**Kick-off: disinfection robot for a hire fleet**

An equipment-rental firm wants an autonomous mobile robot that disinfects clinics, schools and offices with dry fog. Its customers are untrained, and each unit goes from van to site to depot every week, so expect knocks, careless handling and frequent wiping down. We plan 300 a year. This is a middle-priced product: cost matters, but so does a unit that is off hire.

The robot carries 16 litres of water-based disinfectant, such as dilute hydrogen peroxide. It gives 1200, 2000 or 3000 mL an hour in droplets under 10 microns, so that desks and floors stay dry. The fog leaves at least 1.1 m above the floor. The robot stands no taller than 1.45 m, to travel upright in a van, and weighs at most 55 kg empty, for two people to lift.

It drives at 1 m/s, turns round within a 700 mm aisle, climbs 5 degree ramps and crosses 10 mm sills when full, on dry or freshly mopped floors. It stops short of stairs from full speed. One charge lasts 5.5 hours at 2000 mL/h and 0.5 m/s. The firm's docks give 28.4 V through two contacts, 42.5 and 55.5 mm above the floor, beside an infrared beacon.

A sideways push of 70 N at a height of 1.2 m must break nothing. One stop control cuts drive and fog together. A single fault in the liquid system must not put disinfectant on the floor or the electrics.

The depot must fill, drain and clean the fogging parts without tools, and change the battery without opening the liquid system.

We have our own assembly hall and machine shop. Regular suppliers cover castings, plastics moulding and forming, printed parts, sheet metal, springs, rubber, electronics and finishing.

**Design reasoning**

**What the numbers ask**

Full, the robot weighs 63 kg if I hold it to 47 kg empty. A 5 degree ramp then pulls back with 63 × 9.81 × sin 5° = 54 N, and rolling drag adds about 12 N. The sill is harder, because a small wheel has to climb it. The 700 mm aisle sets the plan, and the 70 N push sets the mast.

**Making fog on 768 Wh**

Boiling off 3 litres an hour takes about 2 kW, which empties a 768 Wh battery in some 20 minutes. Compressed-air nozzles need a compressor on board. I choose a bought ultrasonic atomizer: eight 1.7 MHz discs, 120 W at 3000 mL/h. The ripples it raises on water are about 8.6 microns long, and droplets come off at about a third of that, near 3 microns. Running it 40, 67 or 100% of the time gives the three outputs. The average load is 139 W, so 768 / 139 = 5.5 hours.

The discs need a steady depth of liquid. A low tank would help stability but needs a pump. I put the tank above a shallow chamber and feed it by gravity through a solenoid valve. A float switch closes the valve at 37 mm over the discs and stops the discs at 20 mm. A 125 mm riser stands in the bath as a baffle, passes up through the ring-shaped tank and hands the fog to the mast. A blower pushes air in from the dry side, so no fog passes through the fan.

**Turning in 700 mm**

A sharp-cornered 500 mm square measures 707 mm across its corners, already too much. With corners of 105 mm radius it sweeps 2 × (145√2 + 105) = 620 mm, provided that it turns about its centre. Drive wheels set 170 mm behind the centre would save two casters, but the front corners would then sweep 904 mm. So the two drive wheels sit on the centre line, with four casters round them.

**Keeping grip on six wheels**

Six wheels on a rigid frame leave the driven pair hanging over a hollow. Each hub motor therefore sits in a carrier that slides 10 mm up and down on two 12 mm rods, pressed down by two springs of 72 N. With the wheel's own weight each tyre bears 179 N.

The tyre stands 44 mm outboard of the rods. That puts 179 × 44 / 40 / 2 = 98 N on each bush. Four plain bushes at a friction of 0.2 would drag with 79 N, over half the 144 N of the springs, so I use linear ball bushes, rated at 410 N against some 330 N at the motor's peak torque.

The 165 mm hub motors drive directly: 4 N m rated, 12 peak, 116 rpm at 1 m/s. The ramp needs 66 × 0.0825 / 2 = 2.7 N m a wheel. At a 10 mm sill the front casters carry about 167 N, and a 50 mm wheel needs 4/3 of its load to climb: 223 N, or 9.2 N m a wheel. The axle clamp holds about 38 N m. The limit is grip: 223 / 358 = 0.62. Stiffer springs would raise it but take load off the casters, which steady the empty robot.

**Frame, slot and stairs**

Three laser-cut 3 mm steel plates carry everything. Base and top plate stand 155 mm apart on four posts and the four guide rods, with battery, driver and computer between them. The deck stands 30 mm higher on four spacers. That gap is the scanner's window, an open slot 23 mm high all round. The front spacers each hide 7 degrees and the rear ones 3, with two harnesses close beside them. A scanner on top would see more, but there it meets fog and hands.

Four drop sensors under the deck's corners look down at 28 degrees and see the floor in the wheels' track, 490 mm ahead of the front casters. Braking at 1.3 m/s² needs a grip of 63 × 1.3 / 358 = 0.23 and takes 385 mm, or 435 mm with 50 ms of delay.

**Covers for 300 a year**

Injection tools for covers this large would be spread over few robots. I vacuum form bumper, lower shell, collar and box in ABS, with draft and generous radii, and rout the openings. The lower shell and its rear cover come from one forming, parted at the sides. The tank is rotationally moulded HDPE, which gives a closed ring in one piece. Chamber, hood and riser are PP, and the metal round them is stainless. Small shapes such as grille, air duct and dock block are sintered nylon, without tools. Only the outlet head is injection moulded: two ABS halves welded together, smooth inside so that condensate runs back.

The mast is 80 × 2 mm PVC pipe, 490 mm long. At its socket, 70 N gives 70 × 462 / 9320 = 3.5 MPa, and PVC yields near 50. A 73 mm spigot passes the push on to the riser.

**Keeping liquid from the boards**

A float valve in series shuts 7 mm above the working level if the solenoid sticks. The collar's floor is formed into a tray of about 2.3 litres, enough for the chamber's 2.1, and a probe in it shuts the feed. Leads cross the collar through sealed sockets on the ledge beside the tray.

The stop button has two break contacts. One drops the relays for drive and fog, and the other tells the driver to brake. The computer stays on. The button shares the display's plug, so pulling that plug stops the robot too.

**Assembly and the depot**

I build upwards: casters, posts and wheel units on the base plate, then electronics and the top plate, which loads the springs. The battery slides in from the front, the covers go on, then the deck. The fog unit's sockets are wired to their board in the open before the collar comes down over them. Chamber, tank, box and lid follow. Motor leads have slack for the suspension, and the rear cover's leads have loops that let it stand 250 mm away.

To fill, one lifts off lid and mast together and pulls the cap. The atomizer's plug is then in reach, and it lifts out by its handle. Behind the snap-in grille are the drain tap and its hose. For the battery, a 7 mm spanner undoes six bolts through the slot, the shell draws forward, and two screws free the hatch.

**Check against the brief**

- Payload: 16 litres, met. Output and droplet size: by calculation, to be tested.
- Fog outlet and overall height: both 1280 mm, met.
- Turning: 620 mm, met with the present casters; wider ones may add up to 80 mm. Mass: 47 kg by estimate, without what the open points add, to be weighed. Two people find no grips to lift it by, so the frame needs some.
- Speed: 150 W at 4 N m is 37.5 rad/s, or 3.1 m/s at the tyre, against 1 m/s, met. Ramp: met on a dry floor, to be tested on a wet one. With the wheels at full droop the tyres still bear 254 N, and the ramp needs a grip of 0.26.
- Sill: not shown on a dry floor, whose grip has yet to be measured against 0.62, with little to spare at best. Missed on a wet one, which doesn't give 0.62. Larger caster wheels, front and rear, must lower that figure, sized after grip tests, dry and wet. The tyres themselves need 39 / 72.5 = 0.54 at the edge, so the controller must give them a run-up, and take every sill marked on its map at 0.5 m/s. The full robot then holds 63 × 0.5² / 2 = 7.9 J, and lifting both tyres 10 mm against their springs, at 205 N each on average, takes 4.1 J. The casters take off some of that speed first, so the run-up is to be tested.
- Run time: 5.5 hours with a new pack and no reserve, to be tested. An aged pack falls short, so the battery must grow by what it loses over its life.
- Stairs: met on a dry, level floor for edges that cross the wheels' track, to be tested on a wet one. A hole between the two spots, 340 mm apart, is left to the camera, which looks forward only. For reversing, a further drop sensor must watch the middle of the rear.
- Dock contacts: at 42.5 and 55.5 mm, met.
- Push: the mast holds, and the joints below it are to be tested. About the same push tips the full robot, the price of a narrow stance, and some 70 × 47 / 63 = 52 N the empty one: a miss. Casters set wider and low ballast must prevent it, worked out within 700 mm and 55 kg.
- Stop: cuts both, met. A flush button low on the rear would be slow to reach, so a 40 mm mushroom head stands on the back of the box, 610 mm above the floor. Between the face of the wall and the tank there are 29 mm, of which its short body takes 22.
- Liquid faults: met for a stuck valve, and on the level for a split chamber. On a 5 degree ramp the tilted tray holds only some 1.4 litres, so there a split chamber is a miss. Missed for a split tank or a leak at its outlets, since 16 litres overrun the tray. The tray must be deepened for the ramp, and an outer tank must catch all 16 litres, outlets included; the fit of both has to be worked out, since leads run close under the tray and the stop button's body ends 7 mm short of the tank.
- Depot work: filling, draining and cleaning the atomizer need no tool, met, but a full tank needs nearly half an hour through two 4 mm valve seats in series. The chamber round the atomizer can only be rinsed; opening it takes tools, so there the target is missed. It needs a hand-opened port for a brush behind the grille; its room among tap, hose and display plug must be checked, and the brush's reach round the riser. The battery comes out with the liquid system closed, met.
- Knocks and wiping down: not shown. The 3 mm covers need a knock test, and the open slot a guard that keeps liquid from scanner and boards.
- Cost: not costed; that takes suppliers' prices at 300 a year and a target from the firm.

Two more hazards remain. There is no mechanical brake, so a robot switched off on a ramp creeps. Spring-applied brakes in both hubs must hold it, and the battery must grow by what they draw. The bumper has no contact switch. It needs a sensing edge that stops the robot within its own give, at a lower speed near people.

**Open points**

None of this is in the model below yet, and all of it holds up release:
- for safety: casters, ballast, brakes, bumper edge, rear drop sensor, tray, outer tank
- for the brief: larger caster wheels, battery, cleaning port, grips, slot guard

All that they add must stay within 55 kg empty. It loads the casters and not the tyres, so the sums for ramp, sill and stairs must be redone with it. So must the one for tipping, since larger casters trail further and can swing further inward.

design.py (build123d, millimetres) builds the pieces and their assembly, and ends with product, the parts list, where each made piece names the folder of its shop programs. Its other words: bodies: what moves as one, the first standing still; joins: how the copies of a body hold; joints: a tree, each at 0 in the pose drawn; holds_by: the pair that keeps a setting, or hand, or load; stops: copies that meet at the end of a range; rolls: how it runs on the floor; springs: their two ends; cables: drawn only; order: each copy with the way it comes from, and how far; show: about six seconds of the product at work; comes_out: pulls right out; along: threaded on before the wire is fixed; carries: the load of its use; yearly: how many are made in a year; spec: the ratings, loads, sizes and flows of such a product; drives: what moves each axis; tools: tool points with their payload. Part 1 of 4:

FILE: design.py
"""Autonomous dry-fog disinfection robot: a two-wheel chassis that carries an ultrasonic fogger.

+y is forward. The grille, the buttons and the dock contacts are on the rear, at -y.
"""
import functools
import math

from build123d import *


UP = (Align.CENTER, Align.CENTER, Align.MIN)
DOWN = (Align.CENTER, Align.CENTER, Align.MAX)
FRONT, REAR = 1, -1
SIDES = (-1, 1)


def corners(x, y, centre=(0, 0)):
    return [(centre[0] + i * x, centre[1] + j * y) for j in SIDES for i in SIDES]


def tan(degrees):
    return math.tan(math.radians(degrees))


# Stock and fasteners
WALL, SEAM = 3, 0.4  # formed shells, and the gap where two meet
PLATE = 3  # frame plates
SHEET = 1.5  # brackets, bent at an inside radius of one thickness
CLEAR = {3: 3.4, 3.5: 3.9, 4: 4.5, 6: 6.6}
SHELL_CLEAR = 5  # for M4, with room for a shell to grow in the warmth
PITCH = {3: 0.5, 4: 0.7, 6: 1.0}
CLINCH = {4: (5.4, 7.9, 2), 6: (8.7, 11, 4)}  # self-clinching nut: hole, body, height
STANDOFF_D, STANDOFF_L = 4.2, 10  # self-clinching standoff M3
PILOT = 2.8  # for tapping screws 3.5
TAP_DEPTH, DRILL_DEPTH = 19, 23  # blind M6 holes
BOARD_T = 1.6

# Levels above the floor
BASE_Z = 70  # underside of the base plate, the height of a caster
BASE_TOP = BASE_Z + PLATE
TOP_Z = 228  # underside of the top plate
TOP_TOP = TOP_Z + PLATE
DECK_Z = 261
DECK_TOP = DECK_Z + PLATE
LEDGE_Z = 338  # floor of the collar
SHELF_Z = 480  # the tank stands here

# Bumper band
BASE_W, BASE_R = 500, 105
CORNER_AT = BASE_W / 2 - BASE_R  # all corners of the base share their centres
BUMPER_Z, BUMPER_TOP = 25, BASE_TOP + WALL
BUMPER_DRAFT, BUMPER_EDGE = 1.5, 5
BUMPER_OPENING, BUMPER_OPENING_R = 446, 44  # clear of the front casters' nuts
BUMPER_SCREWS = corners(231, 115) + corners(115, 231)
DOCK_W, DOCK_H, DOCK_R, DOCK_Z = 80, 33, 3.5, 49

# Lower shell
LOWER_W, LOWER_DRAFT = 484, 1.8
SHOULDER_Z, SHOULDER_LEDGE, SHOULDER_LEAN = 201, 7, 35
LOWER_TOP = TOP_TOP + WALL
LOWER_OPENING = 370
COVER_Y = -70  # seams in the sides: the rear cover draws off to the rear for fuses and plugs, the shell to the front for the battery
LAP_W, LAP_H, LAP_Z = 30, 108, 137  # a strip on the cover backs each seam
LOWER_SCREWS = corners(193, 90) + corners(90, 193) + [(side * 193, COVER_Y + 20) for side in SIDES]
LINER_W, LINER_OPENING, LINER_T = 402, 360, 2
POWER_AT, SOCKET_AT = (-14, 180), (15, 180)
POWER_D, SOCKET_D, STOP_D, SPRAY_D = 16, 12, 22.3, 22  # barrels of standard panel parts
BUTTONS = {16: (18, 12, 15, 26, 2.5), 22: (25, 17, 12, 18, 3), 22.3: (28, 16, 14, 22, 4)}  # head and nut, button, thread, depth, travel
PANEL_PLAY, BUTTON_PLAY = 0.5, 0.2
EYE_W, EYE_H, EYE_R, EYE_Z = 76, 28, 5, 177  # window of the depth camera
PANE_T, PANE_LAP = 2, 6
FASCIA_W, FASCIA_H, FASCIA_Z, FASCIA_SLIT = 72, 36, 123, 3  # two slits frame the sonar
SONAR_D = 18

# Light band and collar
COLLAR_W, COLLAR_Z, COLLAR_TOP, COLLAR_EDGE = 446, 278, 378, 5
COLLAR_DRAFT = 3  # to leave a male tool
LIGHT_WALL, LIGHT_LEAN, LIGHT_OPENING = 1.9, 14, 370
LIGHT_Z = DECK_Z - LIGHT_WALL
LIGHT_SCREWS = corners(196, 80) + corners(80, 196)
NOTCH_W, NOTCH_LEAN, NOTCH_R = 274, 22, 12
POCKET_W, POCKET_D, POCKET_R, POCKET_DRAFT, POCKET_EDGE = 394, 376, 26, 3, 4
GROOVE_Y, GROOVE_W, GROOVE_DEPTH = 120, 3, 1
SPEAKER_Z, SPEAKER_D, SPEAKER_HOLE = 306, 48, 42
SUMP_W, SUMP_D, SUMP_R, SUMP_DEPTH, SUMP_DRAFT = 356, 240, 20, 28, 10  # closed tray under the fog unit; its 2.3 L take all that the chamber holds
SUMP_Z = LEDGE_Z - SUMP_DEPTH
WAY_D = 22  # the fog unit's sockets stand up through the ledge beside the tray
COLLAR_SLEEVE_D = 10  # steel sleeves take the columns' clamp past the collar

# Box
BOX_W, BOX_D, BOX_Z, BOX_TOP, BOX_DRAFT = 390, 372, LEDGE_Z + 1, 707, 1.2
BOX_BEVEL, BOX_TOP_BEVEL, BOX_BLEND = 16, 9, 6
SEAT_W, SEAT_Z, SEAT_FRONT, SEAT_R, SEAT_BLEND = 306, 696, 154, 22, 4.5  # recess for the lid
SEAT_PLAY = 3.5  # round lid and band: the box's outside is not its tool side, and its wall may come to 5 at the top
BAND_Z, BAND_DEPTH, BAND_R, BAND_TOP = 647, 7, 13, 686
SPRAY_AT = (102, 670)
STOP_AT, STOP_HEAD_D = (0, 610), 40  # high on the rear; 29 lie between the wall's face and the tank
FILL_OPENING_D, RISER_GUIDE_D = 86, 127  # openings under the lid
RISER_SEAL_D, RISER_SEAL_GRIP, RISER_SEAL_T = 138, 5, 8
STRAP_Y = 125
BOX_SCREWS = corners(128, STRAP_Y)
GAUGE_W, GAUGE_H, GAUGE_Z = 20, 138, 570  # level window
LEVEL_BAR_T = 4  # the row of lamps behind it
SCREEN_W, SCREEN_H, SCREEN_Z, SCREEN_R = 156, 92, 416, 3.5  # 7 inch display of 1024 x 600, active area 154.2 x 85.9
DISPLAY_W, DISPLAY_H, DISPLAY_T, TAPE_T = 168, 108, 11, 1
DIAL_D, DIAL_H = 46, 14
VENT_W, VENT_H, VENT_Z, VENT_R = 166, 112, 402, 4
FIELD_W, FIELD_X, MIDDLE_W = 49, 54.5, 46
LOUVRE_Z, LOUVRE_PITCH, LOUVRE_GAP, LOUVRES, MIDDLE_LOUVRES = 352.5, 7, 4.5, 14, 11
GRIP_W, GRIP_H, GRIP_Z = 54, 15, 447
GRIP_HOOK = 5  # the pocket goes on down behind the face, for a fingertip to pull on
GRILLE_DEPTH, GRILLE_WALL, GRILLE_LAP = 12, 1.5, 2.5
GRILLE_PLAY, BARB_CATCH = 0.4, 0.8
FILTER_T = 6
WEEP_AT, WEEP_D = (119, BOX_Z + 1), 10

# Lid, mast and head
LID_W, LID_T, LID_BEND = SEAT_W - 2 * SEAT_PLAY, 4, 10
LID_Z = SEAT_Z + 3
LID_TOP = LID_Z + LID_T
LID_FRONT, LID_REAR, LID_LIP = SEAT_FRONT - SEAT_PLAY, -179.5, 16
LID_FEET = corners(110, 138)
MAST_D, MAST_WALL, MAST_L = 80, 2, 490  # PVC pipe 80 x 2
MAST_Z = LID_TOP + 4
MAST_TOP = MAST_Z + MAST_L
FOOT_D, FOOT_TOP_D, FOOT_RIM, FOOT_H = 120, 88, 7, 32
SPIGOT_D, SPIGOT_L, SOCKET_PLAY = 119.6, 80, 0.2  # the long spigot hands a push on the mast to the riser
SPIGOT_BORE, FOOT_BORE, FUNNEL_H = 104, 72, 16  # a funnel leads the fog from the riser into the mast
RING_GROOVE_D, RING_GROOVE_W, RING_AT = 112, 4.5, -26  # piston lip seal 120 x 112 x 4; it slides at about 35 N
FOOT_FLANGE_D, FOOT_FLANGE_T = 136, 2.5  # carries the lid
HEAD_D, HEAD_FLARE, HEAD_RIM, HEAD_TOP_D, HEAD_H, HEAD_WALL, HEAD_SPIGOT = 116, 17, 4, 84, 31, 2, 20
ARM_Z, ARM_RISE, ARM_ROOT, ARM_TIP, ARM_START, ARM_L = 12, 25, (37, 27), (30, 17), 14, 200
MOUTH_Z, HEAD_DRAFT = 83, 1
SADDLE_W = 38  # closes the wedge under each arm, so that the halves leave their moulds

# Frame
BASE_PLATE_W, TOP_PLATE_W, DECK_W = 482, 400, 416
CASTERS = [(side * x, y) for x, y in ((170, -170), (160, 192)) for side in SIDES]  # the front pair stands well ahead: it bears less at a sill, and more of a stop
CASTER_BOLT_AT = 24
CASTER_BOLTS = [p for centre in CASTERS for p in corners(CASTER_BOLT_AT, CASTER_BOLT_AT, centre)]
POSTS, POST_AF, SPACER_D = corners(120, 165), 14, 16
POST_L, SPACER_L = TOP_Z - BASE_TOP, DECK_Z - TOP_TOP
GASKET_T, GASKET_FITTED = 3, 2  # closed-cell silicone foam; spacers set its squeeze
RAIL_L, RAIL_W, RAIL_H, RAIL_Y, RAIL_GASKET_D = 352, 40, 10, 150, 34  # two rails on the pillars carry the fog unit's sockets
RAIL_TOP = LEDGE_Z - WALL - GASKET_FITTED
RAIL_Z = RAIL_TOP - SHEET
PILLARS, PILLAR_L = corners(158, RAIL_Y), RAIL_Z - DECK_TOP
HARNESS, GROMMET_D, GROMMET_BORE, LEAD_SPREAD = [(-100, -140), (100, -140)], 25, 16, 3
DOCK_WAY = (45, -188)
CLIP_H = 18  # cable clips hold their leads so far off a plate

# Drive and suspension
TRACK, WHEEL_D, WHEEL_W = 390, 165, 46  # 6.5 inch hub motor
AXLE_Z, AXLE_D, AXLE_FLATS, AXLE_L = WHEEL_D / 2, 16, 14, 63
RIM_D, MAGNET_D, STATOR_D, STATOR_W = 132, 112, 105, 24
WHEEL_SLOT, AXLE_NOTCH_X, AXLE_NOTCH_W = (54, 176), 105, 54  # the notch runs on past the axle, so that the motor's lead clears its edge at full droop
ROD_X, ROD_Y, ROD_D = 151, 45, 12  # linear shaft, h6
RODS = corners(ROD_X, ROD_Y)
TOMMY_D, TOMMY_AT = 4, 120  # a pin in this cross hole holds the rod while it is screwed down
TRAVEL = 10
STOP_RING_BORE, STOP_RING_T, LOWER_RING_D, UPPER_RING_D = 11, 4, 28, 19  # rubber, stretched over the rod
BUSH_D, BUSH_L, BUSH_GROOVE, BUSH_SPAN = 21, 30, (20, 1.3), 23  # linear ball bush LM12UU; a plain bush would cock under the overhung wheel
BUSH_SEAT_D = BUSH_D + 0.02  # H7, at its upper limit for the retaining compound
CARRIER_T, CARRIER_L, CARRIER_H = 30, 120, 70
CARRIER_Z = BASE_TOP + STOP_RING_T + TRAVEL
CARRIER_TOP = CARRIER_Z + CARRIER_H
TONGUE_W, TONGUE_H, SEAT_W_AXLE = 48, 11, AXLE_D + 0.1
SEAT_DEPTH = AXLE_Z + AXLE_FLATS / 2 - (CARRIER_Z - TONGUE_H)  # less than the axle is thick, so the cap squeezes it
CAP_T, CAP_SCREW_Y = 8, 16  # two screws at 6 N m hold the axle's flats against 38 N m
SPRING_SEAT = (24, 13, 2.5)  # washer ISO 7089 M12: outside, bore, thickness
SPRING_Z = CARRIER_TOP + SPRING_SEAT[2]
SPRING_D, SPRING_WIRE, SPRING_COILS, SPRING_L = 24, 2.2, 9, TOP_Z - SPRING_Z
SPRING_FREE = SPRING_L + 28
SLEEVE_D, SLEEVE_WALL = 18, 2.5
SLEEVE_L = SPRING_L - STOP_RING_T - TRAVEL

# Battery, electronics and sensors
BATTERY, BATTERY_Y, BATTERY_PLAY = (210, 165, 120), 92, 1.5
RUNNER, RUNNERS = (20, 210, 4), [(side * 80, 115) for side in SIDES]  # the pack slides out to the front on them, over the bumper's flange
BATTERY_Z = BASE_TOP + RUNNER[2]
BATTERY_TOP = BATTERY_Z + BATTERY[2]
BATTERY_SOCKET, BATTERY_SOCKET_AT, BATTERY_RECESS = (26, 22, 4), (-72, 156), 16  # sunk in the pack's front edge, where a hand reaches it
POLE_PITCH = 7.2  # XT60
HATCH_W, HATCH_LIP, HATCH_Y = 90, 26, BATTERY_Y + BATTERY[1] / 2 + BATTERY_PLAY
BATTERY_PAD, BATTERY_PAD_Y, BATTERY_PAD_FITTED = (80, 20, 3), HATCH_Y - 14, 2
HOLDER_W, HOLDER_LIP, FOOT_W = 60, 22, 20
HOLDER_H = BATTERY_TOP + BATTERY_PLAY - BASE_TOP
HOLDER_SCREWS = corners(118, 18, (0, BATTERY_Y))
RACK_Y, RACK_W, RACK_D, RACK_H = -115, 180, 100, 47
RACK_SCREWS = corners(101, 35, (0, RACK_Y))
DRIVER, DRIVER_SCREWS, MOTOR_PLUG_X = (150, 96, 32), corners(70, 35, (0, RACK_Y)), 45
POWER_BOARD, POWER_HOLES = (160, 100), corners(75, 42)
POWER_Z = BASE_TOP + RACK_H - SHEET + STANDOFF_L
POWER_PLUGS = {"battery": (-62, 37), "drive": (5, 37), "fog": (48, 41), "link": (72, -8), "light": (-58, -42), "computer": (-38, -42),
               "stop": (-18, -42), "driver": (0, -42), "socket": (16, -42), "dock": (45, -42)}
DRIVE_FUSE_AT, FUSE_PEG_D = (-42, 23), 2.4  # the large fuse holder stands on a peg
FOG_BOARD, FOG_HOLES, FOG_BOARD_Y = (120, 80), corners(55, 35), -50
FOG_BOARD_Z = DECK_Z + STANDOFF_L
FOG_PLUGS = {"supply": (-2, -33), "atomizer": (-36, -33), "float": (-53, -12), "blower": (-53, 8),
             "valve": (53, 8), "leak": (53, -12), "link": (32, -33), "level": (28, 33)}
COMPUTER, COMPUTER_Y = (140, 100, 36), -100
COMPUTER_SCREWS = corners(58, 38, (0, COMPUTER_Y))
LIDAR_Y, LIDAR_W, LIDAR_Z, LIDAR_H, LIDAR_HEAD = 120, 56, 207, 31, (50, 19)
LIDAR_HOLES, LIDAR_OPENING, HANGER_W = corners(21, 21), 62, 70
HANGER_SCREWS = corners(46, 16, (0, LIDAR_Y))
CAMERA, CAMERA_Y, CAMERA_SCREW_X, STAND_W = (80, 25, 20), 212, 20, 60
STAND_Z, STAND_FOOT = BASE_TOP + PLATE, 22  # on the foot of the battery's hatch, under the same two screws
HATCH_SCREWS = [(side * 22, CAMERA_Y - 9) for side in SIDES]
SONAR_L, SONAR_TAIL = 40, 12
ANTENNA, ANTENNA_X = (90, 22, 8), -80  # inside the collar beside the loudspeaker, clear of the steel that would detune it
DROP_SENSOR, DROP_SCREW_X, DROP_PLUG_D = (32, 12, 6), 12, 8  # under the deck's corners, above the lidar's plane
DROP_R, DROP_TOE, DROP_DIP = 51, 2.7, 28  # each sees the floor in the wheels' track, where the casters' meets the tyre's, more than a stop from full speed ahead
DOCK_SCREWS, DOCK_NOSE, DOCK_ARM = [(x, -212) for x in (-28, 28)], 12, 12
CONTACT_L, CONTACT_W, CONTACT_T, CONTACT_LEG = 34, 7, 1, 16
CONTACTS, BEACON, BEACON_X = [(19, -6.5), (19, 6.5)], (30, 22, 10), -20

# Fog unit
FLOOR_W, FLOOR_D, FLOOR_LIP = 344, 330, 15
FLOOR_TOP = LEDGE_Z + SHEET
FLOOR_DRAINS, FLOOR_DRAIN_D = [*corners(100, 70), (-42, -110)], 20  # through the vent and the last of them a syringe empties the tray
PROBE_AT, PROBE_GAP = (150, 60), 1  # a leak probe ends so far above the tray's floor
FLOOR_SOCKET_D, FLOOR_SOCKET_UP, FLOOR_SOCKET_DOWN, FLOOR_WAY_D, RAIL_SOCKETS = 13, 24, 14, 16, (-120, 35, 120)
FLOOR_SOCKETS = {name: (side * x, side * RAIL_Y) for side, names in ((REAR, ("blower", "display", "atomizer")), (FRONT, ("level", "valve", "float")))
                 for x, name in zip(RAIL_SOCKETS, names)}  # the display's stands behind the vent, in an opening of 80 x 112 beside the blower
BLOWER_Z, BLOWER_D, BLOWER_T, BLOWER_INLET, BLOWER_EAR = 389, 90, 33, 54, 36
OUTLET_W, OUTLET_AT, OUTLET_OFFSET, DUCT_X = 57, 50, 16.5, 30
BLOWER_X = DUCT_X + OUTLET_OFFSET
BLOWER_Y = -FLOOR_D / 2 + SHEET + BLOWER_T
BLOWER_SCREWS = [(BLOWER_X + s * BLOWER_EAR, BLOWER_Z + s * BLOWER_EAR) for s in SIDES]
BLOWER_PLATE_W, BLOWER_PLATE_H = 100, 95
GUARD_SLOTS, GUARD_SLOT_W, GUARD_PITCH = 6, 7, 9
CHAMBER_W, CHAMBER_D, CHAMBER_R, CHAMBER_H, CHAMBER_Y, CHAMBER_DRAFT, CHAMBER_FLANGE = 236, 196, 24, 76, -5, 3, 18
LEG_L = 80
FRAME_T = 2  # steel frames above and below keep the hood's gasket squeezed between the screws
FLANGE_Z = FLOOR_TOP + LEG_L + FRAME_T
DUCT_EAR_X, END_LEG_Y = 45, 109
DUCT_EARS = [(DUCT_X + side * DUCT_EAR_X, CHAMBER_Y - END_LEG_Y) for side in SIDES]
LEGS = corners(129, 38, (0, CHAMBER_Y)) + corners(119, 99, (0, CHAMBER_Y)) + [(side * DUCT_EAR_X, CHAMBER_Y + END_LEG_Y) for side in SIDES] + DUCT_EARS
GASKET_SPACER_D, DUCT_GASKET_W = 7, 6
WASHER_T, WASHER_FITTED = 2, 1.5  # rubber washers of drain, float switch and float valve
HOOD_Z = FLANGE_Z + WALL + GASKET_FITTED
HOOD_TOP = HOOD_Z + WALL
INLET_W, INLET_D, INLET_Y = 57, 24, -86
DUCT_WALL, DUCT_FLANGE, DUCT_H, DUCT_SPIGOT, DUCT_PLAY = 2, 3, 43, 6, 1
DUCT_Z = HOOD_TOP + FRAME_T
VALVE_AT, SENDER_AT, FLOAT_AT, LEAD_AT = (90, 63), (0, 125), (92, -5), (-87, 0)
SEAL_D, FLOAT_D, DRAIN_D, DRAIN_AT = 16, 10, 12, (-70, 363)
TAP_BORE, TAP_PLUG_AT, TAP_BARB, TAP_TAIL = 4.5, 12, (21, 33), 16
DRAIN_HOSE, DRAIN_BEND, DRAIN_HOSE_UP = (9, 6), 18, 260  # pulled out through the vent, it reaches a bucket beside the robot
HOSE_EYE, HOSE_EYE_D, HOSE_TAB_W = (DRAIN_AT[0], -162), 12, 22
ATOMIZER_D, ATOMIZER_H, DISCS, DISC_SUNK = 110, 24, 8, 3  # it stands loose in the riser's foot, and is lifted out through it for cleaning and new discs
HANDLE_D, HANDLE_L, HANDLE_R, HANDLE_TAIL, HANDLE_IN, HANDLE_THREAD = 6, 295, 15, 20, 10, 20
INLINE_D, INLINE_L, INLINE_X, INLINE_Z = 18, 55, -13, 590  # the atomizer's plug, clipped to the handle
CHAMBER_Z = FLANGE_Z - CHAMBER_H
ATOMIZER_TOP = CHAMBER_Z + WALL + ATOMIZER_H
DISC_Z, FLOAT_Z = ATOMIZER_TOP - DISC_SUNK, HOOD_Z - WASHER_FITTED
LEVELS = (37, 20)  # liquid over the discs: at the first the valve shuts, at the second the discs stop; a 5 degree slope takes 12 of it
NECK_D, NECK_H, CAGE_D, CAGE_H, CAGE_WALL, CAGE_ROOF = 25, 12.5, 40, 34, 1.5, 4  # float valve under the feed valve: if that sticks open, this shuts 7 higher
BUOY_D, BUOY_H, BUOY_LIFT = 36, 25.5, 3
RISER_D, RISER_WALL, RISER_TOP, RISER_LEAD_IN = 125, 3.1, SEAT_Z, (1.5, 4)  # PP pipe 125 x 3.1
RISER_SEAT_D = 120  # bored for the mast's spigot and seal
RISER_Z = CHAMBER_Z + WALL + 6  # its foot stands in the bath as a baffle, and keeps the liquid over the discs still
PORTS, PORT_D, PORTS_Z = 12, 20, 415  # the air enters it under the hood
SHELF_T, SHELF_FLANGE, SHELF_LIP, SHELF_LIP_W = 2, 25, 16, 108
COLUMN_L = SHELF_Z - SHELF_T - FLOOR_TOP
TANK_W, TANK_D, TANK_H, TANK_Y, TANK_R, TANK_EDGE, TANK_WALL, TANK_DRAFT = 344, 314, 204, 5, 45, 12, 4, 1  # 16 L and air above
PASSAGE_D, FILLER_AT, FILLER_D = 129, (103, 57), 56
BOSS_D, BOSS_H, BOSS_PILOT, G_QUARTER = 30, 10, 22, (13.16, 1.337, 11.8)  # G1/4: major, pitch, core
VALVE_STUD, VALVE_RING, VALVE_GLAND = 12, (14, 2), (18.2, 1.55)  # stud of ISO 1179, sealed on its face by an O-ring 14 x 2
SHELF_W, SHELF_D = TANK_W + 2, 322
VALVE_OPENING, SENDER_OPENING = 98, 36  # round, so that the valve's coil passes wherever its thread stops
STRAP_W, STRAP_T, STRAP_SCREW_Z, STRAP_SCREW_Y, STRAP_END = 40, 2, 465, 10, 456
STRAP_TOP = SEAT_Z - WALL
PAD_D, PAD_BORE, PAD_T = 34, 12, 10  # squeezed to 7


# Shared sketches and bodies

def square(width):
    """Outline of the base at that width."""
    return RectangleRounded(width, width, width / 2 - CORNER_AT, mode=Mode.PRIVATE)


def wall_at(side, half, foot, draft, x, z):
    """Plane on a drafted front or rear wall, facing out."""
    return Plane((x, side * (half - (z - foot) * tan(draft)), z), x_dir=(-side, 0, 0), z_dir=(0, side, tan(draft)))


def on_bumper(x, z):
    return wall_at(REAR, BASE_W / 2, BUMPER_Z, BUMPER_DRAFT, x, z)


def on_lower(side, x, z):
    return wall_at(side, LOWER_W / 2, BUMPER_TOP, LOWER_DRAFT, x, z)


def on_collar(x, z):
    return wall_at(FRONT, COLLAR_W / 2, COLLAR_Z, COLLAR_DRAFT, x, z)


def on_box(side, x, z):
    return wall_at(side, BOX_D / 2, BOX_Z, BOX_DRAFT, x, z)


def on_band(x, z):
    return on_box(REAR, x, z).offset(WALL - BAND_DEPTH)


def on_chamber(x, z):
    return wall_at(REAR, CHAMBER_D / 2 - CHAMBER_Y, FLANGE_Z, -CHAMBER_DRAFT, x, z)


def folded(plane, path, width, thickness=SHEET, radius=None):
    """Strip bent along a path on the plane; the metal lies to the left of the path."""
    radius = radius or thickness
    points = [Vector(p) for p in path]
    runs = [(b - a).normalized() for a, b in zip(points, points[1:])]
    lefts = [Vector(-run.Y, run.X) * thickness for run in runs]
    shifts = [lefts[0], *(a + b for a, b in zip(lefts, lefts[1:])), lefts[-1]]
    others = [p + s for p, s in zip(points, shifts)]
    with BuildPart() as strip:
        with BuildSketch(plane) as section:
            with BuildLine():
                Polyline(*points, *others[::-1], close=True)
            make_face()
            for k in range(1, len(points) - 1):
                inner, outer = (others[k], points[k]) if runs[k - 1].cross(runs[k]).Z > 0 else (points[k], others[k])
                fillet(section.vertices().sort_by_distance(outer)[0], radius + thickness)
                fillet(section.vertices().sort_by_distance(inner)[0], radius)
        extrude(amount=width / 2, both=True)
    return strip.part


def hat(span, height):
    """Path along the underside of a hat section with that outside span."""
    leg = span / 2 - SHEET
    return [(-span / 2 - FOOT_W, 0), (-leg, 0), (-leg, height - SHEET), (leg, height - SHEET), (leg, 0), (span / 2 + FOOT_W, 0)]


def bores(places, d, z=0, depth=20):
    """Upright holes through a plate that lies at z."""
    with BuildPart() as holes:
        with Locations(*[(x, y, z) for x, y in places]):
            Cylinder(d / 2, depth)
    return holes.part


def blind_m6():
    """Tapped hole that goes down from z = 0, with its chamfer and the drill's point."""
    core = (6 - PITCH[6]) / 2
    with BuildPart() as hole:
        with BuildSketch(Plane.XZ):
            Polygon((0, 0), (0, -DRILL_DEPTH - core / tan(59)), (core, -DRILL_DEPTH), (core, -TAP_DEPTH), (3, -TAP_DEPTH), (3, -0.3), (3.3, 0), align=None)
        revolve()
    return hole.part


def tube(d, wall, length):
    with BuildPart() as pipe:
        with BuildSketch():
            Circle(d / 2)
            Circle(d / 2 - wall, mode=Mode.SUBTRACT)
        extrude(amount=length)
    return pipe.part


# Formed shells. A body with an inset is the room inside the shell.

@functools.cache
def bumper_body(inset=0):
    with BuildPart() as body:
        with BuildSketch(Plane.XY.offset(BUMPER_Z)):
            add(square(BASE_W - 2 * inset))
        extrude(amount=BUMPER_TOP - BUMPER_Z - inset, taper=BUMPER_DRAFT)
        fillet(body.edges().group_by(Axis.Z)[-1], BUMPER_EDGE - inset)
    return body.part


def make_bumper():
    with BuildPart() as bumper:
        add(bumper_body())
        add(bumper_body(WALL), mode=Mode.SUBTRACT)
        with BuildSketch(Plane.XY.offset(BUMPER_TOP)):
            RectangleRounded(BUMPER_OPENING, BUMPER_OPENING, BUMPER_OPENING_R)
        with BuildSketch(on_bumper(0, DOCK_Z)):
            RectangleRounded(DOCK_W, DOCK_H, DOCK_R)
        extrude(amount=2 * WALL, both=True, mode=Mode.SUBTRACT)
        add(bores(BUMPER_SCREWS, SHELL_CLEAR, BUMPER_TOP), mode=Mode.SUBTRACT)
    return bumper.part


@functools.cache
def lower_body(inset=0):
    ledge = LOWER_W - 2 * (SHOULDER_Z - BUMPER_TOP) * tan(LOWER_DRAFT)
    with BuildPart() as body:
        with BuildSketch(Plane.XY.offset(BUMPER_TOP)):
            add(square(LOWER_W - 2 * inset))
        extrude(amount=SHOULDER_Z - BUMPER_TOP - inset, taper=LOWER_DRAFT)
        with BuildSketch(Plane.XY.offset(SHOULDER_Z - inset)):
            add(square(ledge - 2 * SHOULDER_LEDGE - 2 * inset * tan(45 - SHOULDER_LEAN / 2)))
        extrude(amount=LOWER_TOP - SHOULDER_Z, taper=SHOULDER_LEAN)
        step = body.faces().filter_by(Plane.XY).sort_by(Axis.Z)[1]
        rim, root = step.outer_wire().edges(), step.inner_wires()[0].edges()
        fillet(root, 3 + inset)
        fillet([body.edges().sort_by_distance(e @ 0.5)[0] for e in rim], 4.5 - inset)
        fillet(body.edges().group_by(Axis.Z)[-1], 8 - inset)
    return body.part


def lower_skin(side):
    """What lies before the seams, or behind them."""
    with BuildPart() as skin:
        add(lower_body())
        add(lower_body(WALL), mode=Mode.SUBTRACT)
        split(bisect_by=Plane.XY.offset(BUMPER_TOP + SEAM))
        with BuildSketch(Plane.XY.offset(LOWER_TOP)):
            add(square(LOWER_OPENING))
        extrude(amount=2 * WALL, both=True, mode=Mode.SUBTRACT)
        add(bores(LOWER_SCREWS, SHELL_CLEAR, LOWER_TOP), mode=Mode.SUBTRACT)
        split(bisect_by=Plane((0, COVER_Y + side * SEAM / 2, 0), z_dir=(0, side, 0)))
    return skin.part


def make_lower_shell():
    with BuildPart() as shell:
        add(lower_skin(FRONT))
        with BuildSketch(on_lower(FRONT, 0, EYE_Z)):
            RectangleRounded(EYE_W, EYE_H, EYE_R)
        with BuildSketch(on_lower(FRONT, 0, FASCIA_Z)):
            Circle(SONAR_D / 2 + PANEL_PLAY)
            with GridLocations(0, FASCIA_H, 1, 2):
                SlotOverall(FASCIA_W, FASCIA_SLIT)
        extrude(amount=2 * WALL, both=True, mode=Mode.SUBTRACT)
    return shell.part


def make_rear_cover():
    with BuildPart() as cover:
        add(lower_skin(REAR))
        for place, d in ((POWER_AT, POWER_D), (SOCKET_AT, SOCKET_D)):
            with BuildSketch(on_lower(REAR, *place)):
                Circle((d + BUTTON_PLAY) / 2)
        extrude(amount=2 * WALL, both=True, mode=Mode.SUBTRACT)
    return cover.part


def make_lap_strip():
    return case((LAP_W, LAP_H, WALL))


def drop_places():
    """Each drop sensor looks out along its own y, toed out from straight ahead or astern just onto the wheels' track."""
    return [Pos(i * CORNER_AT, j * CORNER_AT, LIGHT_Z) * Rot(0, 0, 90 - 90 * j - i * j * DROP_TOE) * Pos(0, DROP_R) for j in SIDES for i in SIDES]


def drop_points(*across):
    return [tuple((place * Pos(x, 0)).position)[:2] for place in drop_places() for x in across]


DROP_SCREWS, DROP_PLUGS = drop_points(-DROP_SCREW_X, DROP_SCREW_X), drop_points(0)


@functools.cache
def light_body(inset=0):
    with BuildPart() as body:
        with BuildSketch(Plane.XY.offset(COLLAR_Z)):
            add(square(COLLAR_W - 2 * inset / math.cos(math.radians(LIGHT_LEAN))))
        extrude(amount=LIGHT_Z + inset - COLLAR_Z, taper=LIGHT_LEAN)
        fillet(body.edges().group_by(Axis.Z)[0], 5 - inset)
    return body.part


def make_light_band():
    with BuildPart() as band:
        add(light_body())
        add(light_body(LIGHT_WALL), mode=Mode.SUBTRACT)
        with BuildSketch(Plane.XY.offset(LIGHT_Z)):
            add(square(LIGHT_OPENING))
        extrude(amount=2 * WALL, both=True, mode=Mode.SUBTRACT)
        for places, d in ((LIGHT_SCREWS + DROP_SCREWS, SHELL_CLEAR), (DROP_PLUGS, DROP_PLUG_D + 1)):
            add(bores(places, d, LIGHT_Z), mode=Mode.SUBTRACT)
    return band.part


@functools.cache
def collar_body(inset=0):
    """A pocket for the box, with a drip tray sunk in its floor; the rim is cut down at the front and the rear."""
    floor, top = LEDGE_Z - inset, COLLAR_TOP - inset
    low = NOTCH_W / 2 + inset * tan(45 - NOTCH_LEAN / 2)
    high = low + (top - floor) * tan(NOTCH_LEAN)
    wall, lean, cove = inset * tan(45 - POCKET_DRAFT / 2), inset * tan(45 - SUMP_DRAFT / 2), 2 + inset
    mouth = wall + (top + 5 - floor) * tan(POCKET_DRAFT)
    with BuildPart() as pocket:
        with BuildSketch(Plane((0, 0, top + 5), x_dir=(1, 0, 0), z_dir=(0, 0, -1))):
            RectangleRounded(POCKET_W + 2 * mouth, POCKET_D + 2 * mouth, POCKET_R + mouth)
        extrude(amount=top - floor + 15, taper=POCKET_DRAFT)
    with BuildPart() as coved:
        with BuildSketch(Plane.XY.offset(floor)):
            RectangleRounded(POCKET_W + 2 * wall, POCKET_D + 2 * wall, POCKET_R + wall)
        extrude(amount=2 * cove)
        fillet(coved.edges().group_by(Axis.Z)[0], cove)
    with BuildPart() as blank:
        with BuildSketch(Plane.XY.offset(COLLAR_Z)):
            add(square(COLLAR_W - 2 * inset))
        extrude(amount=top - COLLAR_Z + 5, taper=COLLAR_DRAFT)
        with BuildSketch(Plane.XZ) as rim:
            Polygon((-BASE_W, 0), (BASE_W, 0), (BASE_W, top), (high, top), (low, floor), (-low, floor), (-high, top), (-BASE_W, top), align=None)
            fillet(rim.vertices().filter_by_position(Axis.Y, floor - 1, floor + 1), NOTCH_R + inset)
            fillet(rim.vertices().group_by(Axis.Y)[-1].sort_by(Axis.X)[1:3], 8 - inset)
        extrude(amount=BASE_W, both=True, mode=Mode.INTERSECT)
        skirt = [e for f in blank.faces() if abs(f.normal_at().Z) < 0.1 for e in f.edges()]
        fillet([e for e in skirt if e.bounding_box().min.Z > floor - 1], COLLAR_EDGE - inset)
    with BuildPart() as ledge:
        with BuildSketch(Plane.XY.offset(floor + 1.5)):
            RectangleRounded(POCKET_W + 2 * wall + 2, POCKET_D + 2 * wall + 2 * COLLAR_EDGE, POCKET_R + wall + COLLAR_EDGE)
        extrude(amount=-15)
        add(blank.part, mode=Mode.INTERSECT)
        add(coved.part, mode=Mode.SUBTRACT)
    with BuildPart() as body:
        add(blank.part)
        add(pocket.part, mode=Mode.SUBTRACT)
        skin = blank.part.shell()
        fillet([e for e in body.edges() if skin.distance_to(e @ 0.5) < 0.01 and pocket.part.distance_to(e @ 0.5) < 0.01], POCKET_EDGE - inset)
        add(ledge.part)
        with BuildSketch(Plane.XY.offset(floor)):
            RectangleRounded(SUMP_W + 2 * lean, SUMP_D + 2 * lean, SUMP_R + lean)
        extrude(amount=-SUMP_DEPTH, taper=SUMP_DRAFT, mode=Mode.SUBTRACT)
        bottom, around = body.faces().filter_by(Plane.XY).sort_by(Axis.Z)[1:3]
        fillet(bottom.edges(), 4 + inset)
        fillet([body.edges().sort_by_distance(e @ 0.5)[0] for e in around.inner_wires()[0].edges()], 10 - inset)
    return body.part


def make_collar():
    with BuildPart() as collar:
        add(collar_body())
        add(collar_body(WALL), mode=Mode.SUBTRACT)
        split(bisect_by=Plane.XY.offset(COLLAR_Z + SEAM))
        with BuildSketch(on_collar(0, SPEAKER_Z)):
            Circle((SPEAKER_HOLE + PANEL_PLAY) / 2)
        extrude(amount=2 * WALL, both=True, mode=Mode.SUBTRACT)
        with Locations(*[(0, side * GROOVE_Y, COLLAR_TOP - GROOVE_DEPTH) for side in SIDES]):
            Box(BASE_W, GROOVE_W, 5, align=UP, mode=Mode.SUBTRACT)
        add(bores(PILLARS, COLLAR_SLEEVE_D + 1, LEDGE_Z), mode=Mode.SUBTRACT)
        add(bores(FLOOR_SOCKETS.values(), WAY_D, LEDGE_Z), mode=Mode.SUBTRACT)
    return collar.part


@functools.cache
def box_body(inset=0):
    """Bevelled box with one recess that runs over the top, for the lid, and down the rear, for the band."""
    shift = inset * (2 - math.sqrt(2))
    back = on_box(REAR, 0, SEAT_Z).offset(-BAND_DEPTH - inset)
    with BuildPart() as recess:
        with BuildSketch(Plane.XY.offset(SEAT_Z - inset)) as seat:
            with Locations((0, SEAT_FRONT + inset)):
                Rectangle(SEAT_W + 2 * inset, BOX_D, align=(Align.CENTER, Align.MAX))
            fillet(seat.vertices().group_by(Axis.Y)[-1], SEAT_R + inset)
        extrude(amount=30)
        with BuildSketch(back) as panel:
            with Locations((0, BAND_Z - inset - SEAT_Z)):
                Rectangle(SEAT_W + 2 * inset, 65, align=(Align.CENTER, Align.MIN))
            fillet(panel.vertices().group_by(Axis.Y)[0], BAND_R + inset)
        extrude(amount=25)
        fillet(recess.edges().filter_by(Axis.X).sort_by_distance(back.origin)[0], 8 - inset)
        floor = recess.faces().sort_by_distance((0, 0, SEAT_Z - inset))[0]
        wall = recess.faces().sort_by_distance(back.origin - (0, 0, 25))[0]
        turn = recess.faces().sort_by_distance(back.origin - (0, 0, inset))[0]
        edges = [e for face in (floor, turn, wall) for e in face.edges()]
        fillet([e for e in edges if edges.count(e) == 1], 2 + inset)
    with BuildPart() as body:
        with BuildSketch(Plane.XY.offset(BOX_Z)) as plan:
            Rectangle(BOX_W - 2 * inset, BOX_D - 2 * inset)
            chamfer(plan.vertices(), BOX_BEVEL - shift)
            fillet(plan.vertices(), 20 - inset)
        extrude(amount=BOX_TOP - BOX_TOP_BEVEL - BOX_Z - inset + shift, taper=BOX_DRAFT)
        extrude(body.faces().sort_by(Axis.Z)[-1], amount=BOX_TOP_BEVEL - shift, taper=45)
        fillet([e for e in body.edges() if e.bounding_box().min.Z > BOX_Z + 1 and e.bounding_box().size.Z < 0.01], BOX_BLEND - inset)
        skin = body.part.shell()
        add(recess.part, mode=Mode.SUBTRACT)
        fillet([e for e in body.edges() if skin.distance_to(e @ 0.5) < 0.01 and recess.part.distance_to(e @ 0.5) < 0.01], SEAT_BLEND - inset)
    return body.part


def make_box_shell():
    with BuildPart() as shell:
        add(box_body())
        add(box_body(WALL), mode=Mode.SUBTRACT)
        with BuildSketch(Plane.XY.offset(SEAT_Z)):
            Circle(RISER_GUIDE_D / 2)
            with Locations(FILLER_AT):
                Circle(FILL_OPENING_D / 2)
        with BuildSketch(on_box(FRONT, 0, GAUGE_Z)):
            SlotOverall(GAUGE_H, GAUGE_W, rotation=90)
        with BuildSketch(on_box(FRONT, 0, SCREEN_Z)):
            RectangleRounded(SCREEN_W, SCREEN_H, SCREEN_R)
        with BuildSketch(on_box(REAR, 0, VENT_Z)):
            RectangleRounded(VENT_W, VENT_H, VENT_R)
        with BuildSketch(on_box(REAR, *WEEP_AT)):  # lets out what runs down the wall
            Circle(WEEP_D / 2)
        with BuildSketch(on_box(REAR, *STOP_AT)):
            Circle((STOP_D + BUTTON_PLAY) / 2)
        with BuildSketch(on_band(*SPRAY_AT).offset(-WALL)):
            Circle((SPRAY_D + BUTTON_PLAY) / 2)
        extrude(amount=2 * WALL, both=True, mode=Mode.SUBTRACT)
        add(bores(BOX_SCREWS, SHELL_CLEAR, SEAT_Z), mode=Mode.SUBTRACT)
    return shell.part


# Trim

def make_slot_liner():
    with BuildPart() as liner:
        with BuildSketch():
            add(square(LINER_W))
            add(square(LINER_OPENING), mode=Mode.SUBTRACT)
        extrude(amount=LINER_T)
        add(bores(LOWER_SCREWS, SHELL_CLEAR), mode=Mode.SUBTRACT)
    return liner.part


def pane(width, height):
    with BuildPart() as glass:
        with BuildSketch():
            RectangleRounded(width + 2 * PANE_LAP, height + 2 * PANE_LAP, PANE_LAP)
        extrude(amount=PANE_T)
    return glass.part


def make_camera_window():
    return pane(EYE_W, EYE_H)


def make_level_window():
    return pane(GAUGE_W, GAUGE_H)


def make_display_tape():
    with BuildPart() as tape:
        with BuildSketch():
            RectangleRounded(DISPLAY_W, DISPLAY_H, 2)
            RectangleRounded(SCREEN_W + 1, SCREEN_H + 1, SCREEN_R, mode=Mode.SUBTRACT)
        extrude(amount=TAPE_T)
    return tape.part


def make_riser_seal():  # hugs the riser under the lid's seat
    with BuildPart() as seal:
        Cylinder(RISER_SEAL_D / 2, RISER_SEAL_T, align=DOWN)
        Hole((RISER_D - RISER_SEAL_GRIP) / 2)
    return seal.part


def make_rear_band():
    low = BAND_Z + SEAT_PLAY - SPRAY_AT[1]
    with BuildPart() as band:
        with BuildSketch() as outline:
            with Locations((0, low)):
                Rectangle(LID_W, BAND_TOP - SPRAY_AT[1] - low, align=(Align.CENTER, Align.MIN))
            fillet(outline.vertices().group_by(Axis.Y)[0], BAND_R - SEAT_PLAY)
            with Locations((SPRAY_AT[0], 0)):
                Circle((SPRAY_D + BUTTON_PLAY) / 2, mode=Mode.SUBTRACT)
        extrude(amount=WALL)
    return band.part


def make_grille():
    """Filter cover: three fields of louvres, a finger pocket, and a wall with barbs that catch behind the shell."""
    width, height, grip = VENT_W - 2 * GRILLE_PLAY, VENT_H - 2 * GRILLE_PLAY, GRIP_Z - VENT_Z
    side, tip = width / 2, VENT_W / 2 + BARB_CATCH
    with BuildPart() as grille:
        with BuildSketch():
            RectangleRounded(VENT_W + 2 * GRILLE_LAP, VENT_H + 2 * GRILLE_LAP, VENT_R + GRILLE_LAP)
        extrude(amount=GRILLE_WALL)
        with BuildSketch():
            RectangleRounded(width, height, VENT_R)
            RectangleRounded(width - 2 * GRILLE_WALL, height - 2 * GRILLE_WALL, VENT_R - GRILLE_WALL, mode=Mode.SUBTRACT)
        extrude(amount=-GRILLE_DEPTH)
        with BuildSketch(Plane.XZ):  # barbs; their 60 degree ramps let go at about 20 N
            Polygon((side - 1, -WALL + 0.1), (side - 1, -WALL - 6), (side, -WALL - 6), (tip, -WALL - 1.3), (tip, -WALL - 0.6), (side, -WALL + 0.1), align=None)
            mirror(about=Plane.YZ)
        extrude(amount=8, both=True)
        Box(VENT_W + 2, 64, 2.5, align=DOWN, mode=Mode.SUBTRACT)  # slits leave each barb on a beam that can bend
        with BuildSketch(Plane.XY.offset(GRILLE_WALL)):
            with Locations((0, grip - GRIP_HOOK / 2)):
                Rectangle(GRIP_W + 2 * GRILLE_WALL, GRIP_H + GRIP_HOOK + 2 * GRILLE_WALL)
        extrude(amount=-GRILLE_DEPTH - GRILLE_WALL)
        with Locations((0, grip - GRIP_HOOK / 2, -0.5)):
            Box(GRIP_W, GRIP_H + GRIP_HOOK, GRILLE_DEPTH - GRILLE_WALL - 0.5, align=DOWN, mode=Mode.SUBTRACT)
        with BuildSketch():
            with Locations((0, grip)):
                Trapezoid(GRIP_W, GRIP_H, 75, rotation=180)
        extrude(amount=GRILLE_WALL, both=True, mode=Mode.SUBTRACT)
        with BuildSketch():
            for x, w, count in ((-FIELD_X, FIELD_W, LOUVRES), (0, MIDDLE_W, MIDDLE_LOUVRES), (FIELD_X, FIELD_W, LOUVRES)):
                with Locations(*[(x, LOUVRE_Z - VENT_Z + k * LOUVRE_PITCH) for k in range(count)]):
                    Rectangle(w, LOUVRE_GAP)
        extrude(amount=GRILLE_WALL, mode=Mode.SUBTRACT)
    return grille.part


def make_air_filter():  # a little larger than its frame
    with BuildPart() as foam:
        with BuildSketch():
            RectangleRounded(VENT_W - 2, VENT_H - 2, VENT_R)
            with Locations((0, GRIP_Z - VENT_Z - GRIP_H / 2 - GRIP_HOOK - GRILLE_WALL)):
                Rectangle(GRIP_W + 2 * GRILLE_WALL, VENT_H, align=(Align.CENTER, Align.MIN), mode=Mode.SUBTRACT)
        extrude(amount=FILTER_T)
    return foam.part


def make_speaker_grille():
    with BuildPart() as grille:
        Cylinder(SPEAKER_D / 2, 1.5, align=UP)
        chamfer(grille.edges().sort_by(Axis.Z)[-1], 0.6)
        Cylinder(SPEAKER_HOLE / 2, 8, align=DOWN)
        Cylinder(31.2 / 2, 8, align=DOWN, mode=Mode.SUBTRACT)  # room for the cone
        with Locations((0, 0, -1)):
            Cylinder(36.4 / 2, 8, align=DOWN, mode=Mode.SUBTRACT)  # seat of a 36 mm loudspeaker
        for ring in (1, 2, 3):
            with PolarLocations(5 * ring, 6 * ring):
                Hole(1.5)
        Hole(1.5)
    return grille.part


def make_dock_block():
    """Stands in the bumper's window and carries the charging contacts and the eye for the dock's beacon."""
    nose, top = DOCK_NOSE, BASE_Z - DOCK_Z
    reach = BASE_W / 2 + DOCK_SCREWS[0][1]
    with BuildPart() as block:
        with BuildSketch():
            RectangleRounded(DOCK_W - 0.8, DOCK_H - 0.8, DOCK_R)
        extrude(amount=-nose)
        with BuildSketch(Plane.XZ.offset(-top)):  # arms to the base plate
            with Locations(*[(x, -2 * WALL) for x, _ in DOCK_SCREWS]):
                Rectangle(DOCK_ARM, reach - 2 * WALL + DOCK_ARM / 2, align=(Align.CENTER, Align.MAX))
        extrude(amount=DOCK_ARM)
        with Locations(*[Location((x, top, -reach), (90, 0, 0)) for x, _ in DOCK_SCREWS]):
            Hole(PILOT / 2)
        with BuildSketch():
            with Locations((BEACON_X, 0)):
                Rectangle(BEACON[0] + 0.3, BEACON[1] + 0.3)
            for centre in CONTACTS:
                with Locations(centre):
                    with GridLocations(CONTACT_L - CONTACT_T - 1, 0, 2, 1):
                        Rectangle(CONTACT_T + 1.4, CONTACT_W + 0.4)
        extrude(amount=-nose, mode=Mode.SUBTRACT)
    return block.part


def make_dock_contact():
    x = CONTACT_L / 2 - CONTACT_T
    return folded(Plane.XZ, [(-x, -CONTACT_LEG), (-x, 0), (x, 0), (x, -CONTACT_LEG)], CONTACT_W, CONTACT_T)


# Lid, mast and head

def make_lid():
    with BuildPart() as lid:
        add(folded(Plane.YZ, [(LID_REAR + LID_T, LID_T - LID_LIP), (LID_REAR + LID_T, 0), (LID_FRONT, 0)], LID_W, LID_T, LID_BEND))
        fillet(lid.edges().filter_by(Axis.Z).group_by(Axis.Y)[-1], SEAT_R - SEAT_PLAY)
        add(bores([(0, 0)], FOOT_D + SEAM), mode=Mode.SUBTRACT)
    return lid.part


def make_mast_foot():
    """Goes through the lid from below."""
    socket, floor, spigot, under = (MAST_D + SOCKET_PLAY) / 2, MAST_Z - LID_TOP, SPIGOT_D / 2, -LID_T - FOOT_FLANGE_T
    with BuildPart() as foot:
        with BuildSketch(Plane.XZ):
            Polygon((SPIGOT_BORE / 2, -SPIGOT_L), (spigot - 1, -SPIGOT_L), (spigot, 2 - SPIGOT_L), (spigot, under), (FOOT_FLANGE_D / 2, under), (FOOT_FLANGE_D / 2, -LID_T),
                    (FOOT_D / 2, -LID_T), (FOOT_D / 2, FOOT_RIM), (FOOT_TOP_D / 2, FOOT_H), (socket + 0.8, FOOT_H), (socket, FOOT_H - 0.8), (socket, floor),
                    (FOOT_BORE / 2, floor), (FOOT_BORE / 2, 0), (SPIGOT_BORE / 2, -FUNNEL_H), align=None)
            with Locations((RING_GROOVE_D / 2, RING_AT)):
                Rectangle(5, RING_GROOVE_W, align=(Align.MIN, Align.CENTER), mode=Mode.SUBTRACT)
        revolve()
    return foot.part


def make_mast():
    return tube(MAST_D, MAST_WALL, MAST_L)

def head_bowl(inset):
    """Spigot, flare and rim of the hub, with the rim's draft carried on up to the mouths."""
    spigot, rim = MAST_D / 2 - MAST_WALL - 0.1 - inset, HEAD_D / 2 - inset
    end = spigot - HEAD_SPIGOT * tan(HEAD_DRAFT / 1.5)
    shoulder = [(spigot, -0.5), (rim, HEAD_FLARE + 1)] if inset else [(spigot, 0), (MAST_D / 2, 0), (rim, HEAD_FLARE)]
    with BuildPart() as bowl:
        with BuildSketch(Plane.XZ):
            Polygon((0, -HEAD_SPIGOT), (end, -HEAD_SPIGOT), *shoulder, (rim + (MOUTH_Z - HEAD_FLARE) * tan(HEAD_DRAFT), MOUTH_Z), (0, MOUTH_Z), align=None)
        revolve()
    return bowl.part


def head_crown():
    """All that lies above the arms' axes: the head parts along it."""
    with BuildPart() as crown:
        with BuildSketch(Plane.XY.offset(MOUTH_Z)):
            side = 2 * (MOUTH_Z - ARM_Z) / tan(ARM_RISE)
            Rectangle(side, side, rotation=45)
        extrude(amount=HEAD_FLARE + 2 - MOUTH_Z, taper=90 - ARM_RISE)
    return crown.part


@functools.cache
def head_body(inset):
    """A flared hub with four oval arms on the diagonals, cut level at their mouths."""
    rise, rim, eaves = math.radians(ARM_RISE), HEAD_D / 2, HEAD_FLARE + HEAD_RIM - 1.2 * inset
    axis = Plane((0, 0, ARM_Z), x_dir=(0, 1, 0), z_dir=(math.cos(rise), 0, math.sin(rise)))
    with BuildPart() as arm:
        for along, (w, h) in ((ARM_START, ARM_ROOT), (ARM_L, ARM_TIP)):
            with BuildSketch(axis.offset(along)):
                Ellipse(w / 2 - inset, h / 2 - inset)
        loft()
        split(bisect_by=Plane.XY.offset(MOUTH_Z), keep=Keep.BOTTOM)
    with BuildPart() as body:
        with BuildSketch(Plane.XY.offset(HEAD_FLARE)):
            for angle in (-45, 45):
                Rectangle(HEAD_D + 10, SADDLE_W - 2 * inset, rotation=angle)
        extrude(amount=HEAD_H, taper=HEAD_DRAFT)
        add(head_crown(), mode=Mode.SUBTRACT)
        with BuildSketch(Plane.XZ):
            slope = (HEAD_H - HEAD_FLARE - HEAD_RIM) / (rim - HEAD_TOP_D / 2)
            Polygon((0, -HEAD_SPIGOT), (rim + 2, -HEAD_SPIGOT), (rim + 2, eaves - 2 * slope), (HEAD_TOP_D / 2 - inset / 3, HEAD_H - inset), (0, HEAD_H - inset), align=None)
        revolve()
        add(head_bowl(inset), mode=Mode.INTERSECT)
        with PolarLocations(0, 4, start_angle=45):
            add(arm.part)
    return body.part


def head_half(mode):
    with BuildPart() as upper:
        add(head_crown())
        add(head_bowl(HEAD_WALL))
    with BuildPart() as half:
        add(head_body(0))
        add(head_body(HEAD_WALL), mode=Mode.SUBTRACT)
        add(upper.part, mode=mode)
    return half.part


def make_head_top():
    return head_half(Mode.INTERSECT)


def make_head_bottom():
    return head_half(Mode.SUBTRACT)


# Frame and suspension

def plate(width, holes):
    with BuildPart() as sheet:
        with BuildSketch():
            add(square(width))
        extrude(amount=PLATE)
        for places, d in holes:
            add(bores(places, d), mode=Mode.SUBTRACT)
    return sheet.part


BASE_NUTS = BUMPER_SCREWS + HOLDER_SCREWS + RACK_SCREWS + DRIVER_SCREWS
FOG_STANDOFFS = [(x, y + FOG_BOARD_Y) for x, y in FOG_HOLES]


def make_base_plate():
    with BuildPart() as base:
        add(plate(BASE_PLATE_W, [(CASTER_BOLTS, CLINCH[6][0]), (POSTS + RODS, CLEAR[6]), (BASE_NUTS + HATCH_SCREWS, CLINCH[4][0]),
                                 (DOCK_SCREWS, CLEAR[3.5]), ([DOCK_WAY], GROMMET_D)]))
        with BuildSketch() as wells:
            with GridLocations(TRACK, 0, 2, 1):
                Rectangle(*WHEEL_SLOT)
            with GridLocations(TRACK / 2 + AXLE_NOTCH_X, 0, 2, 1):
                Rectangle(TRACK / 2 - AXLE_NOTCH_X, AXLE_NOTCH_W)
            fillet(wells.vertices(), 4)
        extrude(amount=PLATE, mode=Mode.SUBTRACT)
    return base.part


def make_battery_hatch():
    """Closes the front of the battery's bay; its lip holds the pack down."""
    top = BATTERY_TOP + BATTERY_PAD_FITTED - BASE_TOP
    with BuildPart() as hatch:
        add(folded(Plane.YZ, [(-HATCH_LIP, top), (0, top), (0, 0), (CAMERA_Y - HATCH_Y, 0)], HATCH_W, PLATE))
        add(bores([(x, y - HATCH_Y) for x, y in HATCH_SCREWS], CLEAR[4]), mode=Mode.SUBTRACT)
    return hatch.part


def make_battery_runner():
    return case(RUNNER)


def make_top_plate():
    with BuildPart() as top:
        add(plate(TOP_PLATE_W, [(POSTS + RODS, CLEAR[6]), (LOWER_SCREWS + HANGER_SCREWS, CLINCH[4][0]), (COMPUTER_SCREWS, CLEAR[4]), (HARNESS, GROMMET_D)]))
        with BuildSketch():
            with Locations((0, LIDAR_Y)):
                RectangleRounded(LIDAR_OPENING, LIDAR_OPENING, 6)
        extrude(amount=PLATE, mode=Mode.SUBTRACT)
    return top.part


def make_deck():
    return plate(DECK_W, [(POSTS + PILLARS, CLEAR[6]), (LIGHT_SCREWS, CLINCH[4][0]), (FOG_STANDOFFS, STANDOFF_D), (HARNESS, GROMMET_D),
                          (DROP_SCREWS, CLEAR[3]), (DROP_PLUGS, DROP_PLUG_D + 1)])


def post(length, d=None):
    """Hexagon bar, or round bar of that diameter, tapped M6 at both ends."""
    with BuildPart() as bar:
        with BuildSketch():
            if d:
                Circle(d / 2)
            else:
                RegularPolygon(POST_AF / 2, 6, major_radius=False)
        extrude(amount=length)
        if d:
            chamfer(bar.edges().filter_by(GeomType.CIRCLE), 0.5)
        with Locations(Location((0, 0, length)), Location((0, 0, 0), (180, 0, 0))):
            add(blind_m6(), mode=Mode.SUBTRACT)
    return bar.part


def make_frame_post():
    return post(POST_L)


def make_deck_pillar():
    return post(PILLAR_L)


def make_guide_rod():
    with BuildPart() as rod:
        add(post(POST_L, ROD_D))
        with Locations(Location((0, 0, TOMMY_AT), (0, 90, 0))):
            Hole(TOMMY_D / 2)
    return rod.part


def make_shelf_column():
    return post(COLUMN_L)


def make_deck_spacer():
    with BuildPart() as spacer:
        Cylinder(SPACER_D / 2, SPACER_L, align=UP)
        chamfer(spacer.edges().filter_by(GeomType.CIRCLE), 0.5)
        Hole(CLEAR[6] / 2)
    return spacer.part


def make_wheel_carrier():
    """Slides on two rods; the axle lies on its flat in the tongue."""
    with BuildPart() as carrier:
        Box(CARRIER_T, CARRIER_L, CARRIER_H, align=UP)
        Box(CARRIER_T, TONGUE_W, TONGUE_H, align=DOWN)
        with Locations((0, 0, -TONGUE_H)):
            Box(CARRIER_T, SEAT_W_AXLE, SEAT_DEPTH, align=UP, mode=Mode.SUBTRACT)
        with GridLocations(0, 2 * ROD_Y, 1, 2):
            Hole(BUSH_SEAT_D / 2)
        chamfer(carrier.edges().filter_by(GeomType.CIRCLE), 0.5)
        with Locations(*[Location((0, side * CAP_SCREW_Y, -TONGUE_H), (180, 0, 0)) for side in SIDES]):
            add(blind_m6(), mode=Mode.SUBTRACT)
    return carrier.part


def make_axle_cap():
    with BuildPart() as cap:
        with BuildSketch():
            RectangleRounded(CARRIER_T, TONGUE_W + 2, 3)
            with GridLocations(0, 2 * CAP_SCREW_Y, 1, 2):
                Circle(CLEAR[6] / 2, mode=Mode.SUBTRACT)
        extrude(amount=CAP_T)
    return cap.part


def make_wheel_spring():
    return tube(SPRING_D, SPRING_WIRE, SPRING_L)


def make_stop_sleeve():
    return tube(SLEEVE_D, SLEEVE_WALL, SLEEVE_L)


def make_battery_holder():
    """Guides the pack at its sides, and stops it at the rear."""
    lip, top = BATTERY[1] / 2 + BATTERY_PLAY, HOLDER_H
    with BuildPart() as holder:
        add(folded(Plane.XZ, hat(BATTERY[0] + 2 * (SHEET + BATTERY_PLAY), top + SHEET), HOLDER_W))
        add(folded(Plane.YZ, [(-lip, top - HOLDER_LIP), (-lip, top), (0, top)], HOLDER_W))
        fillet([holder.edges().sort_by_distance((side * HOLDER_W / 2, -HOLDER_W / 2, top + SHEET / 2))[0] for side in SIDES], 25)
        add(bores([(x, y - BATTERY_Y) for x, y in HOLDER_SCREWS], CLEAR[4]), mode=Mode.SUBTRACT)
    return holder.part


def make_battery_pad():
    with BuildPart() as pad:
        with BuildSketch():
            RectangleRounded(*BATTERY_PAD[:2], 3)
        extrude(amount=-BATTERY_PAD[2])
    return pad.part


def make_board_rack():
    with BuildPart() as rack:
        add(folded(Plane.XZ, hat(RACK_W, RACK_H), RACK_D))
        add(bores([(x, y - RACK_Y) for x, y in RACK_SCREWS], CLEAR[4]), mode=Mode.SUBTRACT)
        add(bores(POWER_HOLES, STANDOFF_D, RACK_H), mode=Mode.SUBTRACT)
    return rack.part


def make_lidar_hanger():
    drop = TOP_Z - LIDAR_Z + SHEET
    with BuildPart() as hanger:
        add(folded(Plane.XZ, hat(HANGER_W, drop), LIDAR_W))
        add(bores([(x, y - LIDAR_Y) for x, y in HANGER_SCREWS], CLEAR[4]), mode=Mode.SUBTRACT)
        add(bores(LIDAR_HOLES, CLEAR[3], drop), mode=Mode.SUBTRACT)
    return hanger.part


def make_camera_stand():
    eye = EYE_Z - STAND_Z
    with BuildPart() as stand:
        add(folded(Plane.YZ, [(-STAND_FOOT, 0), (0, 0), (0, eye + 12)], STAND_W))
        add(bores([(x, y - CAMERA_Y) for x, y in HATCH_SCREWS], CLEAR[4]), mode=Mode.SUBTRACT)
        with BuildSketch(Plane.XZ):
            with Locations(*[(side * CAMERA_SCREW_X, eye) for side in SIDES]):
                Circle(CLEAR[3] / 2)
            with Locations((0, FASCIA_Z - STAND_Z)):
                Circle((SONAR_D + PANEL_PLAY) / 2)
        extrude(amount=SHEET, mode=Mode.SUBTRACT)
    return stand.part


def make_socket_rail():
    """Its sockets are wired to the fog board in the open; collar and fog floor then come down over them."""
    y = RAIL_W / 2 - SHEET
    with BuildPart() as rail:
        add(folded(Plane.YZ, [(-y, SHEET - RAIL_H), (-y, 0), (y, 0), (y, SHEET - RAIL_H)], RAIL_L))
        add(bores([(x, 0) for x in RAIL_SOCKETS], FLOOR_SOCKET_D + BUTTON_PLAY), mode=Mode.SUBTRACT)
        add(bores([(x, 0) for x, _ in PILLARS[:2]], CLEAR[6]), mode=Mode.SUBTRACT)
    return rail.part


def make_rail_gasket():
    """Closes one of the collar's holes from below."""
    return washer(RAIL_GASKET_D, WAY_D, GASKET_T)


def board(size, holes):
    with BuildPart() as bare:
        with BuildSketch():
            RectangleRounded(*size, 3)
        extrude(amount=BOARD_T)
        add(bores(holes, 3.2), mode=Mode.SUBTRACT)
    return bare.part


def make_power_board():
    with BuildPart() as bare:
        add(board(POWER_BOARD, POWER_HOLES))
        add(bores([DRIVE_FUSE_AT], FUSE_PEG_D), mode=Mode.SUBTRACT)
    return bare.part


def make_fog_board():
    return board(FOG_BOARD, FOG_HOLES)
